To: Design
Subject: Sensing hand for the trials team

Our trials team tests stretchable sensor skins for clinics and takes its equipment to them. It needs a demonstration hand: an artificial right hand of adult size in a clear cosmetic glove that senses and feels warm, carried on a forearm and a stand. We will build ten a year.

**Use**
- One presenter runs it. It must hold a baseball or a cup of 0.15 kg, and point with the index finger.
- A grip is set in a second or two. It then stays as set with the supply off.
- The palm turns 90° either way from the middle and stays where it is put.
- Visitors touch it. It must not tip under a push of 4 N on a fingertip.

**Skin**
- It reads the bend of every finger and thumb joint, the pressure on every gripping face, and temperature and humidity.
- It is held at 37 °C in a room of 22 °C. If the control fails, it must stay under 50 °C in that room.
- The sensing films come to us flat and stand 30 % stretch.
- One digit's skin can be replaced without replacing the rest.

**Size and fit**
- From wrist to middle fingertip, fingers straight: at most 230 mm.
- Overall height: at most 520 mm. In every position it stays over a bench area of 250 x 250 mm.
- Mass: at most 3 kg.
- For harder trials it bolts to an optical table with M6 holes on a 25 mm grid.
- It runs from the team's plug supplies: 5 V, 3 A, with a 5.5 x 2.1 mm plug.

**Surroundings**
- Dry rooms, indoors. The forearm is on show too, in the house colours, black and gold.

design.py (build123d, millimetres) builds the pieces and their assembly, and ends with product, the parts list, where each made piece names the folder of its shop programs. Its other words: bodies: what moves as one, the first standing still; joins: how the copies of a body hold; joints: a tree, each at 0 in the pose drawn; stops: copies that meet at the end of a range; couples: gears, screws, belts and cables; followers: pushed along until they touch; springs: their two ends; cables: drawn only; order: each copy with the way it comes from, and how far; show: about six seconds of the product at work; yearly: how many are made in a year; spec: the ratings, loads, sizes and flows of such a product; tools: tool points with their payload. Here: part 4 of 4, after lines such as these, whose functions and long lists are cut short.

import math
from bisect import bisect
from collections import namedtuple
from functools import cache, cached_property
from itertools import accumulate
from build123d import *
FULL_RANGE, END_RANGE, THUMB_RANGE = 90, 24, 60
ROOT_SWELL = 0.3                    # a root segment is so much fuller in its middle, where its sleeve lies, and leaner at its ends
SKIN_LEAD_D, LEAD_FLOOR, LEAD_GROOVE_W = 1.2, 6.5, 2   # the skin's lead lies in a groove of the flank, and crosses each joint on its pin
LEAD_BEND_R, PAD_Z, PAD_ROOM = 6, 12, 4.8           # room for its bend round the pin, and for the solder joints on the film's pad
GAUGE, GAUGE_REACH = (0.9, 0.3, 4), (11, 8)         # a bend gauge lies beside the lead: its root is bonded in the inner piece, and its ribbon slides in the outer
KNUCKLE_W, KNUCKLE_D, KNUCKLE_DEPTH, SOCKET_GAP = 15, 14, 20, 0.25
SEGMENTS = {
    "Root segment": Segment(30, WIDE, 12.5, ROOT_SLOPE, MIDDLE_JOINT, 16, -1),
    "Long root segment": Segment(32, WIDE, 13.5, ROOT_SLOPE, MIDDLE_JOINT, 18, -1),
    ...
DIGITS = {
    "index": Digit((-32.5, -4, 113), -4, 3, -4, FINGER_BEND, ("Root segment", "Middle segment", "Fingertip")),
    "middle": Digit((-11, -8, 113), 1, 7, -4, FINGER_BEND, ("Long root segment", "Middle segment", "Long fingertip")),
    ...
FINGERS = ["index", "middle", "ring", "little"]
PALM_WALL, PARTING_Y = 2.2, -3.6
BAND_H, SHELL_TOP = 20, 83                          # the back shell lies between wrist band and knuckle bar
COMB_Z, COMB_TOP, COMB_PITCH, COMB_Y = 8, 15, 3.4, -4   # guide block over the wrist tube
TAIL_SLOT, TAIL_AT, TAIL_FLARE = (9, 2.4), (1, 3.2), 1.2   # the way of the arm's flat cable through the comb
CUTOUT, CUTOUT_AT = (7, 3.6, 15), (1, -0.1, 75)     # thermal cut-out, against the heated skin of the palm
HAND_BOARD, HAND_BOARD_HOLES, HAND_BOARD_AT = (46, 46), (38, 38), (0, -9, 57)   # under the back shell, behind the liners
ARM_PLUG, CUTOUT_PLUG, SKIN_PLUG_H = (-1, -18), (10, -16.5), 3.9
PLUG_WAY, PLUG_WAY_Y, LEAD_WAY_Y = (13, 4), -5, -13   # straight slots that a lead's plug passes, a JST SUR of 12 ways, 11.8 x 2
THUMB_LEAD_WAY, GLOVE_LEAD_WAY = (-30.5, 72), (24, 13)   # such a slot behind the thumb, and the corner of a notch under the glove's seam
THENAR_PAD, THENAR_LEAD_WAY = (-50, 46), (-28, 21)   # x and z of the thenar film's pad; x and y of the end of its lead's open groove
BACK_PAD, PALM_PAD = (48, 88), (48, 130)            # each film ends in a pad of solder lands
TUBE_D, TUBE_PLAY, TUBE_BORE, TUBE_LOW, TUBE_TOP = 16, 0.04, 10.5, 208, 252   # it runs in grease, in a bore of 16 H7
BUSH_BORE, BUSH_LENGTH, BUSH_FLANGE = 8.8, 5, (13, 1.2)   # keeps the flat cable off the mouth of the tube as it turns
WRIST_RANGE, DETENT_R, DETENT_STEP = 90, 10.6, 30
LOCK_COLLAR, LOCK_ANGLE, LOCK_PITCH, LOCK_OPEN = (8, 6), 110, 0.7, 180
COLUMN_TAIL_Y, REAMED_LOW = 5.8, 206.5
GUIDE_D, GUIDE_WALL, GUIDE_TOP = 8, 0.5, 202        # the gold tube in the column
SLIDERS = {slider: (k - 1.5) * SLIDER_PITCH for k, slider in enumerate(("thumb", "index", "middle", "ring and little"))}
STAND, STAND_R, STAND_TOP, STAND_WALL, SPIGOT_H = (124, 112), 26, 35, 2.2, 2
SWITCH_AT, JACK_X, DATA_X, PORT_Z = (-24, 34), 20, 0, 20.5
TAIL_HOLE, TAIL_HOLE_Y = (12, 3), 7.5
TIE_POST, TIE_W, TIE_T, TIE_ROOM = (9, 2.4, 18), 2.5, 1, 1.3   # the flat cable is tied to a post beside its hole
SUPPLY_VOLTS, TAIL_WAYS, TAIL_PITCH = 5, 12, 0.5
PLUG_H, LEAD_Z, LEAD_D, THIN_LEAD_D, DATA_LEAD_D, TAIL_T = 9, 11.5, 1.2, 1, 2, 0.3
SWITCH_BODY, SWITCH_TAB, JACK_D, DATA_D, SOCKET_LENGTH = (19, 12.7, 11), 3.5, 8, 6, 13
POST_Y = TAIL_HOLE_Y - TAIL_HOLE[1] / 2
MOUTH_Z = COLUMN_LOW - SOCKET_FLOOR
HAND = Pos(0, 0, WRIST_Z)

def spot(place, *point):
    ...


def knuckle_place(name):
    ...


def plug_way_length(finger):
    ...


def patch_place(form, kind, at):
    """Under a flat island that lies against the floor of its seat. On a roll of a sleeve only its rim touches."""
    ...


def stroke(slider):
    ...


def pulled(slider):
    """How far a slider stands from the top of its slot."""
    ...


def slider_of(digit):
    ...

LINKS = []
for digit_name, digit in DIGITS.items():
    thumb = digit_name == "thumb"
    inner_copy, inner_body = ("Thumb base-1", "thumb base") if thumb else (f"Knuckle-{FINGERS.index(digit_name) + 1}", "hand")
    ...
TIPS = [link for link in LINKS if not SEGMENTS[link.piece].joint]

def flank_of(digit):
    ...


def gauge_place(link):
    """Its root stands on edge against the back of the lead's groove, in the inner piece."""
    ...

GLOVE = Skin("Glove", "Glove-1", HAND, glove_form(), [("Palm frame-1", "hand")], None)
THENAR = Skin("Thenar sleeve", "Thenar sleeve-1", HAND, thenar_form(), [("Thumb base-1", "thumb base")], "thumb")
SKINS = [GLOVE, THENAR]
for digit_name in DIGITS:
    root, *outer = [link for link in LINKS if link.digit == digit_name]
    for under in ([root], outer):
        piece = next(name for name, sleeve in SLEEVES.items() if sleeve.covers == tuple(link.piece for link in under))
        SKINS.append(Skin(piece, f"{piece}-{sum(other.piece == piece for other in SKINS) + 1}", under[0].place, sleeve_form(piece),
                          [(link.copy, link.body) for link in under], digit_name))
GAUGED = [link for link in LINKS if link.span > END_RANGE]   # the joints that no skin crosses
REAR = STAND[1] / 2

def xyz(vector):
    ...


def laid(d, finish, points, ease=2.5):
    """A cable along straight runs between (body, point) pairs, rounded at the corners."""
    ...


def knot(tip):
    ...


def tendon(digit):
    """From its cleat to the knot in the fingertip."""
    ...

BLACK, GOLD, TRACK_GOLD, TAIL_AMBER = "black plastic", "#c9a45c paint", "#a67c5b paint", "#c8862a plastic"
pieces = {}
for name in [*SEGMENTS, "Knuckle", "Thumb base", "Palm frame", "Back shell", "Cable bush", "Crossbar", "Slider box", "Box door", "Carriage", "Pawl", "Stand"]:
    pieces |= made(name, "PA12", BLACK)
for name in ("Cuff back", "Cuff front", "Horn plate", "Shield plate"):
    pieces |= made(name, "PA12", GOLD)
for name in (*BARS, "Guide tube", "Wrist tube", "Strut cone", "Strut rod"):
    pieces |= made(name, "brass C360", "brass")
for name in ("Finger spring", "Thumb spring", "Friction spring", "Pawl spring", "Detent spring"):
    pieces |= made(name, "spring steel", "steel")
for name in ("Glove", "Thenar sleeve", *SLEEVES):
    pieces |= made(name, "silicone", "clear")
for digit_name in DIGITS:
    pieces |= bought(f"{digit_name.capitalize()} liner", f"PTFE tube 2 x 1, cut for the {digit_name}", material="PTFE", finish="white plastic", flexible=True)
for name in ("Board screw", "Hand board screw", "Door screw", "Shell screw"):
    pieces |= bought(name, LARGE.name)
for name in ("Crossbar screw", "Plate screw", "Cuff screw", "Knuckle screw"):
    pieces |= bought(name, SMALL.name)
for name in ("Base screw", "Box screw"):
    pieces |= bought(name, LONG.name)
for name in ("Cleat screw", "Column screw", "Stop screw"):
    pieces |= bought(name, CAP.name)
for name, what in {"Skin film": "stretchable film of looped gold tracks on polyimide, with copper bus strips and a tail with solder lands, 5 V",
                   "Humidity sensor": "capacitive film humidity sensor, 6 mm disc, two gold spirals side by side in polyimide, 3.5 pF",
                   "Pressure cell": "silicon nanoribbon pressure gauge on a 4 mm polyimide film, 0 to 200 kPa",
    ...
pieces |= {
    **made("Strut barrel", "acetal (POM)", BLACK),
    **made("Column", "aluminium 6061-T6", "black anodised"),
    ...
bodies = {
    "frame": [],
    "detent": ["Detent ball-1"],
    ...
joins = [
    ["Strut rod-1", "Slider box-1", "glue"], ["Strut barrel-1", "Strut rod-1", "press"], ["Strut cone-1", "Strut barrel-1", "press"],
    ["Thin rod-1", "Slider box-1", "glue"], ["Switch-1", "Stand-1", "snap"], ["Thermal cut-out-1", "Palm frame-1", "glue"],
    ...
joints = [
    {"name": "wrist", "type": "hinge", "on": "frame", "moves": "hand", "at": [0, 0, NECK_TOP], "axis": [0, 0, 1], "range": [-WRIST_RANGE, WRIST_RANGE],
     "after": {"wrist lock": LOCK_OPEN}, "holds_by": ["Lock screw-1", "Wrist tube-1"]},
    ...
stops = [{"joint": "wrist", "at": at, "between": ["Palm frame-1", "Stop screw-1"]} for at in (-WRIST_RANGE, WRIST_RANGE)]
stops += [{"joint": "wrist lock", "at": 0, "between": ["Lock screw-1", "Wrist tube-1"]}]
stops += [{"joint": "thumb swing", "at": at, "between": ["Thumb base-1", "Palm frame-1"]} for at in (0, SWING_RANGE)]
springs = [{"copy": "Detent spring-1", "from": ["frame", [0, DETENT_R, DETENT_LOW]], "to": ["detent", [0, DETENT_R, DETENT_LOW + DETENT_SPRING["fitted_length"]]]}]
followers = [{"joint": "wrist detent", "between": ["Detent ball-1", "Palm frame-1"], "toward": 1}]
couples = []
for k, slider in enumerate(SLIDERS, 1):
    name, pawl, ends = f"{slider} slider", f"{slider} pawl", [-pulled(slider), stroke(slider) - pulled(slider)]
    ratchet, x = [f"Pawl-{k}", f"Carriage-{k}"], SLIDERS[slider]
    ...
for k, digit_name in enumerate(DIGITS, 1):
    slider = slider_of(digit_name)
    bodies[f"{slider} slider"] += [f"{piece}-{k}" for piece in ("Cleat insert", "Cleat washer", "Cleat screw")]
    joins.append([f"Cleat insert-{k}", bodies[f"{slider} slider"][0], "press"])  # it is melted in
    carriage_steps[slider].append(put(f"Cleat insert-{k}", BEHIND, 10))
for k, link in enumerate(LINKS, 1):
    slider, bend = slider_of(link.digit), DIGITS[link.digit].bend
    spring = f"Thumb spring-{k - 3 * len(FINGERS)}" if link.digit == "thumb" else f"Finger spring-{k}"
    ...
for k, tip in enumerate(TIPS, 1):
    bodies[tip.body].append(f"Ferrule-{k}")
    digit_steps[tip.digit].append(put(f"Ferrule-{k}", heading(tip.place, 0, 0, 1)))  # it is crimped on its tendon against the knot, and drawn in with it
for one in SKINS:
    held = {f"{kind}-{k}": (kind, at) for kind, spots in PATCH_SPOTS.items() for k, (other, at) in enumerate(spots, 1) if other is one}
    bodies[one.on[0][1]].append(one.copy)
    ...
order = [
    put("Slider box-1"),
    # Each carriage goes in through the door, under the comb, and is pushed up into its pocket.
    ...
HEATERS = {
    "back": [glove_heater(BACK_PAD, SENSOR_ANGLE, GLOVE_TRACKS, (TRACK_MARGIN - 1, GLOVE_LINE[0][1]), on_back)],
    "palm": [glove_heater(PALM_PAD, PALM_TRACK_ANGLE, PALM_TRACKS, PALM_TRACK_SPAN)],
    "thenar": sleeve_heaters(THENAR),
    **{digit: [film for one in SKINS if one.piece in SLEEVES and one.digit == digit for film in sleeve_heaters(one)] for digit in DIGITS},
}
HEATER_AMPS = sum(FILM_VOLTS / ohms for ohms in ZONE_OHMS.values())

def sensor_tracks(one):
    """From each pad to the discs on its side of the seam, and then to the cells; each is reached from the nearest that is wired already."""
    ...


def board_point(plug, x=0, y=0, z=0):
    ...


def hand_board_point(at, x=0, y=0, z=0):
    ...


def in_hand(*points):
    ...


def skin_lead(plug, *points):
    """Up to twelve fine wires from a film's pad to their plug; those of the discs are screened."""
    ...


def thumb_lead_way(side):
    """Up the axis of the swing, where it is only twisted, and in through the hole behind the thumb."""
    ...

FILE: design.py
def digit_lead(digit):
    """In the grooves of the flank, across two pins and past their gauges: one run from the tip sleeve's pad to the root sleeve's, and one from there to the plug."""
    x, y, (root, outer, *_) = flank_of(digit) * (LEAD_FLOOR + SKIN_LEAD_D / 2), GAUGE[1], [link for link in LINKS if link.digit == digit]

    def off_pad(link, way):
        skin = flank_of(digit) * (SEGMENTS[link.piece].width / 2 + ROOT_SWELL * (link is root))
        return [(link.body, spot(link.place, out, y, PAD_Z + way * along)) for out, along in ((skin, SKIN_LEAD_D / 2), (x, PAD_ROOM / 2))]

    def over_pin(link):
        return [(link.body, spot(link.place, x, y, LEAD_BEND_R + 1)), (link.inner_body, spot(link.fork, x, y, -LEAD_BEND_R - 1))]

    between = laid(SKIN_LEAD_D, "black rubber", [*off_pad(outer, -1), *over_pin(outer), *off_pad(root, 1)[::-1]], ease=3)
    if digit == "thumb":
        return between, skin_lead(digit, *off_pad(root, -1), over_pin(root)[0], ("thumb base", spot(root.fork, x + 1, y, 0)), *thumb_lead_way(-0.7))
    place = knuckle_place(digit)
    mouth, end = spot(place, x, 0, -KNUCKLE_DEPTH - 1), spot(place, 1 - LEAD_FLOOR, PLUG_WAY_Y, -KNUCKLE_DEPTH - plug_way_length(digit))
    return between, skin_lead(digit, *off_pad(root, -1), *over_pin(root), *in_hand(mouth, end, (0.8 * end.X, LEAD_WAY_Y - 3, SHELL_TOP - 9)))


def gauge_ribbon(link):
    """From its root across the pin, and on into the groove of the outer piece."""
    root, (x, y, _) = spot(gauge_place(link), 0, 0, GAUGE[2]), spot(link.fork.inverse() * gauge_place(link), 0, 0, 0)
    return laid(GAUGE[1], TAIL_AMBER, [(link.inner_body, root), (link.inner_body, spot(link.fork, x, y, 0)), (link.body, spot(link.place, x, y, GAUGE_REACH[1]))])


def pad_point(one, pad):
    return one.on[0][1], (one.place * patch_place(one.form, "Skin film", pad)).position


def glove_lead(plug, pad, side):
    x, z = GLOVE_LEAD_WAY[0] + 2 + side, pad[0] + side
    return skin_lead(plug, pad_point(GLOVE, pad), *in_hand((x, PARTING_Y + 1 + side, z), (x - 1, LEAD_WAY_Y - 2, z - 2)))


def arm_cable(way):
    """One way of the flat cable, from the hand's board between the middle liners, and through comb, wrist tube, column and box."""
    start, end, (x, y) = hand_board_point(ARM_PLUG, y=-2, z=1), board_point("arm", y=2, z=1)[1], TAIL_AT
    low = HAND_BOARD_AT[2] - HAND_BOARD[1] / 2 - 3
    points = [start, *in_hand((ARM_PLUG[0], start[1].Y, low), (ARM_PLUG[0], y, low), (x, y, COMB_TOP + 2), (x, y, COMB_Z - 2)), ("frame", (0, y - 0.6, TUBE_LOW + BUSH_LENGTH + 1)),
              ("frame", (0, y - 0.6, TUBE_LOW - 1.5))]
    points += [("frame", (0, COLUMN_TAIL_Y, z)) for z in (GUIDE_TOP + 0.5, MOUTH_Z - 5)]
    points += [("frame", (0, POST_Y + TIE_ROOM / 2, z)) for z in (STAND_TOP + TIE_POST[2] + 5, STAND_TOP - STAND_WALL - 2)]
    points += [("frame", (end.X, TAIL_HOLE_Y, end.Z)), ("frame", end)]
    return laid(TAIL_T, TAIL_AMBER, [(name, Vector(point) + (TAIL_PITCH * (way - (TAIL_WAYS - 1) / 2), 0, 0)) for name, point in points])


def cutout_lead(side):
    """Down the inside of the palm, and round the lower edge of the hand's board."""
    x, y, z = CUTOUT_AT
    low, plug = z - CUTOUT[2] / 2, hand_board_point(CUTOUT_PLUG, x=side, y=-7, z=2.5)[1] - HAND.position
    turn_x, turn_z = CUTOUT_PLUG[0] - 3.4 + side * 0.7, plug.Z - 5.5
    return laid(THIN_LEAD_D, "white rubber", in_hand((x + side * 0.8, y - 0.6, low), (x + side * 0.8, y - 2.8, low - 8), (turn_x, 0, low - 22), (turn_x, 0, turn_z),
                                                     (turn_x, PARTING_Y - 3, turn_z), (plug.X, plug.Y, turn_z), plug), ease=3)


def stand_lead(colour, *points):
    return laid(LEAD_D, f"{colour} rubber", [("frame", point) for point in points], ease=4)


SOCKET_END, SWITCH_TAB_Z = REAR - SOCKET_LENGTH, STAND_TOP - SWITCH_BODY[2] - 4
PLUS, MINUS = (board_point("supply", x=x, z=PLUG_H)[1] for x in (-1.25, 1.25))
# Electrics. One rail: 5 V, 3 A from an isolated plug supply -> supply socket -> rocker switch -> skin board J1 -> fuse F1, 2.5 A. Each board makes its own 3.3 V.
#   arm cable, skin board J2 to hand board J9: four ways of 5 V, five of heater return (digits and back two each, palm one), ground and I2C
#   eight skin leads, hand board J1 to J8, one for each digit, the thenar, the back and the palm: heater twice, ground, up to seven cells, and discs in a driven screen
#   heaters (HEATER_AMPS, 1.4 A): 5 V -> thermal cut-out (hand board J10) -> films -> Q1, Q2, Q3 of the skin board, which pulse the three zones -> master switch Q4
#   each zone is held at 37 C by its temperature cells. Q4 opens at 41 C on any of them, or when the controller stops; the cut-out, 42 to 48 C, is the last resort
#   pressure, strain and temperature cells, bend gauges: multiplexers U1 to U6 -> 24-bit converter U7, whose current source feeds them
#   humidity discs: one bank on each lead, and three on the back's; 10 discs, 35 pF, at the most -> capacitance converters U8 to U10, behind the I2C switch U11
#   thumb's swing: three-axis Hall sensor U12, on the palm side of the hand's board, 2.5 from its thumb edge and 11 below its middle -> I2C switch U11
#   readings: controller U2 of the skin board -> J3 -> data socket. There is no motor and no stop button; the switch cuts the heaters.
cables = [
    *[tendon(digit) for digit in DIGITS], *[knot(tip) for tip in TIPS],
    *[run for films in HEATERS.values() for tracks, _ in films for run in tracks],
    *[run for one in SKINS for run in sensor_tracks(one)],
    *[gauge_ribbon(link) for link in GAUGED], *[run for digit in DIGITS for run in digit_lead(digit)], glove_lead("back", BACK_PAD, -0.7), glove_lead("palm", PALM_PAD, 0.7),
    skin_lead("thenar", pad_point(THENAR, *THENAR.form.patches["Skin film"]),
              *[("thumb base", spot(HAND, x, THENAR_LEAD_WAY[1] + SKIN_LEAD_D / 2, THENAR_PAD[1])) for x in (THENAR_PAD[0] + 3, THENAR_LEAD_WAY[0] - 1)], *thumb_lead_way(0.7)),
    *[arm_cable(way) for way in range(TAIL_WAYS)], cutout_lead(-1), cutout_lead(1),
    stand_lead("red", (JACK_X - 1, SOCKET_END, PORT_Z), (JACK_X - 1, SWITCH_AT[1], PORT_Z), (0, SWITCH_AT[1], SWITCH_TAB_Z), (SWITCH_AT[0] + SWITCH_TAB + 0.4, SWITCH_AT[1], SWITCH_TAB_Z)),
    stand_lead("red", (SWITCH_AT[0] - SWITCH_TAB, SWITCH_AT[1] - 2.4, SWITCH_TAB_Z), (SWITCH_AT[0] - SWITCH_TAB, 20, SWITCH_TAB_Z), (PLUS.X, 8, LEAD_Z), (PLUS.X, PLUS.Y, LEAD_Z), PLUS),
    stand_lead("black", (JACK_X + 1, SOCKET_END, PORT_Z), (JACK_X + 1, 26, PORT_Z), (-15, 18, LEAD_Z - 1.5), (MINUS.X, 16, LEAD_Z - 1.5), (MINUS.X, MINUS.Y, LEAD_Z - 1.5), MINUS),
    laid(DATA_LEAD_D, "grey rubber", [("frame", (DATA_X, SOCKET_END, PORT_Z)), ("frame", (DATA_X, 30, PORT_Z + 3)), ("frame", (board_point("data")[1].X, 20, PORT_Z + 3)),
                                      ("frame", (board_point("data")[1].X, 8, LEAD_Z)), ("frame", (*tuple(board_point("data")[1])[:2], LEAD_Z)), board_point("data", z=PLUG_H)], ease=6),
]


def grip(share, thumb):
    """Slider positions: 0 is open and 1 is shut."""
    return {f"{slider} slider": stroke(slider) * (thumb if slider == "thumb" else share) - pulled(slider) for slider in SLIDERS}


product = {
    "name": "Prosthetic hand with a clear electronic skin",
    "yearly": 10,
    "pieces": pieces, "bodies": bodies, "joins": joins, "joints": joints, "stops": stops, "couples": couples, "springs": springs, "cables": cables, "order": order,
    "followers": followers,
    "tools": [{"on": "Palm frame-1", "at": xyz(spot(HAND, 0, 8, 85)), "payload_kg": 0.15}],
    # The mass is an estimate: 400 g for hand and forearm, 350 g for slider box, board and stand, and 1850 g for the steel plate that is drawn with them.
    "spec": {"grams": 2600, "volts": SUPPLY_VOLTS, "watts": round(SUPPLY_VOLTS * HEATER_AMPS + 0.1, 1),
             "work": [{"drive": f"{slider_of(finger)} slider", "by": "finger", "out": f"{finger} knuckle", "travel": FULL_RANGE} for finger in FINGERS]},
    "show": [
        {"move": {**grip(0, 0), "wrist lock": LOCK_OPEN}, "seconds": 0.7},
        {"move": {"wrist": -WRIST_RANGE, "thumb swing": 50}, "seconds": 1.2},
        {"move": {**grip(0.5, 0.45), "wrist lock": 0}, "seconds": 1.1},
        {"move": {**grip(0, 0), "thumb swing": 0}, "seconds": 0.8},
        {"move": {**grip(0.9, 0.6), "index slider": -pulled("index"), "wrist lock": LOCK_OPEN}, "seconds": 1},
        {"move": {"wrist": 0, **dict.fromkeys(grip(0, 0), 0)}, "seconds": 1.2},
        {"move": {"wrist lock": 0}, "seconds": 0.3},
    ],
}
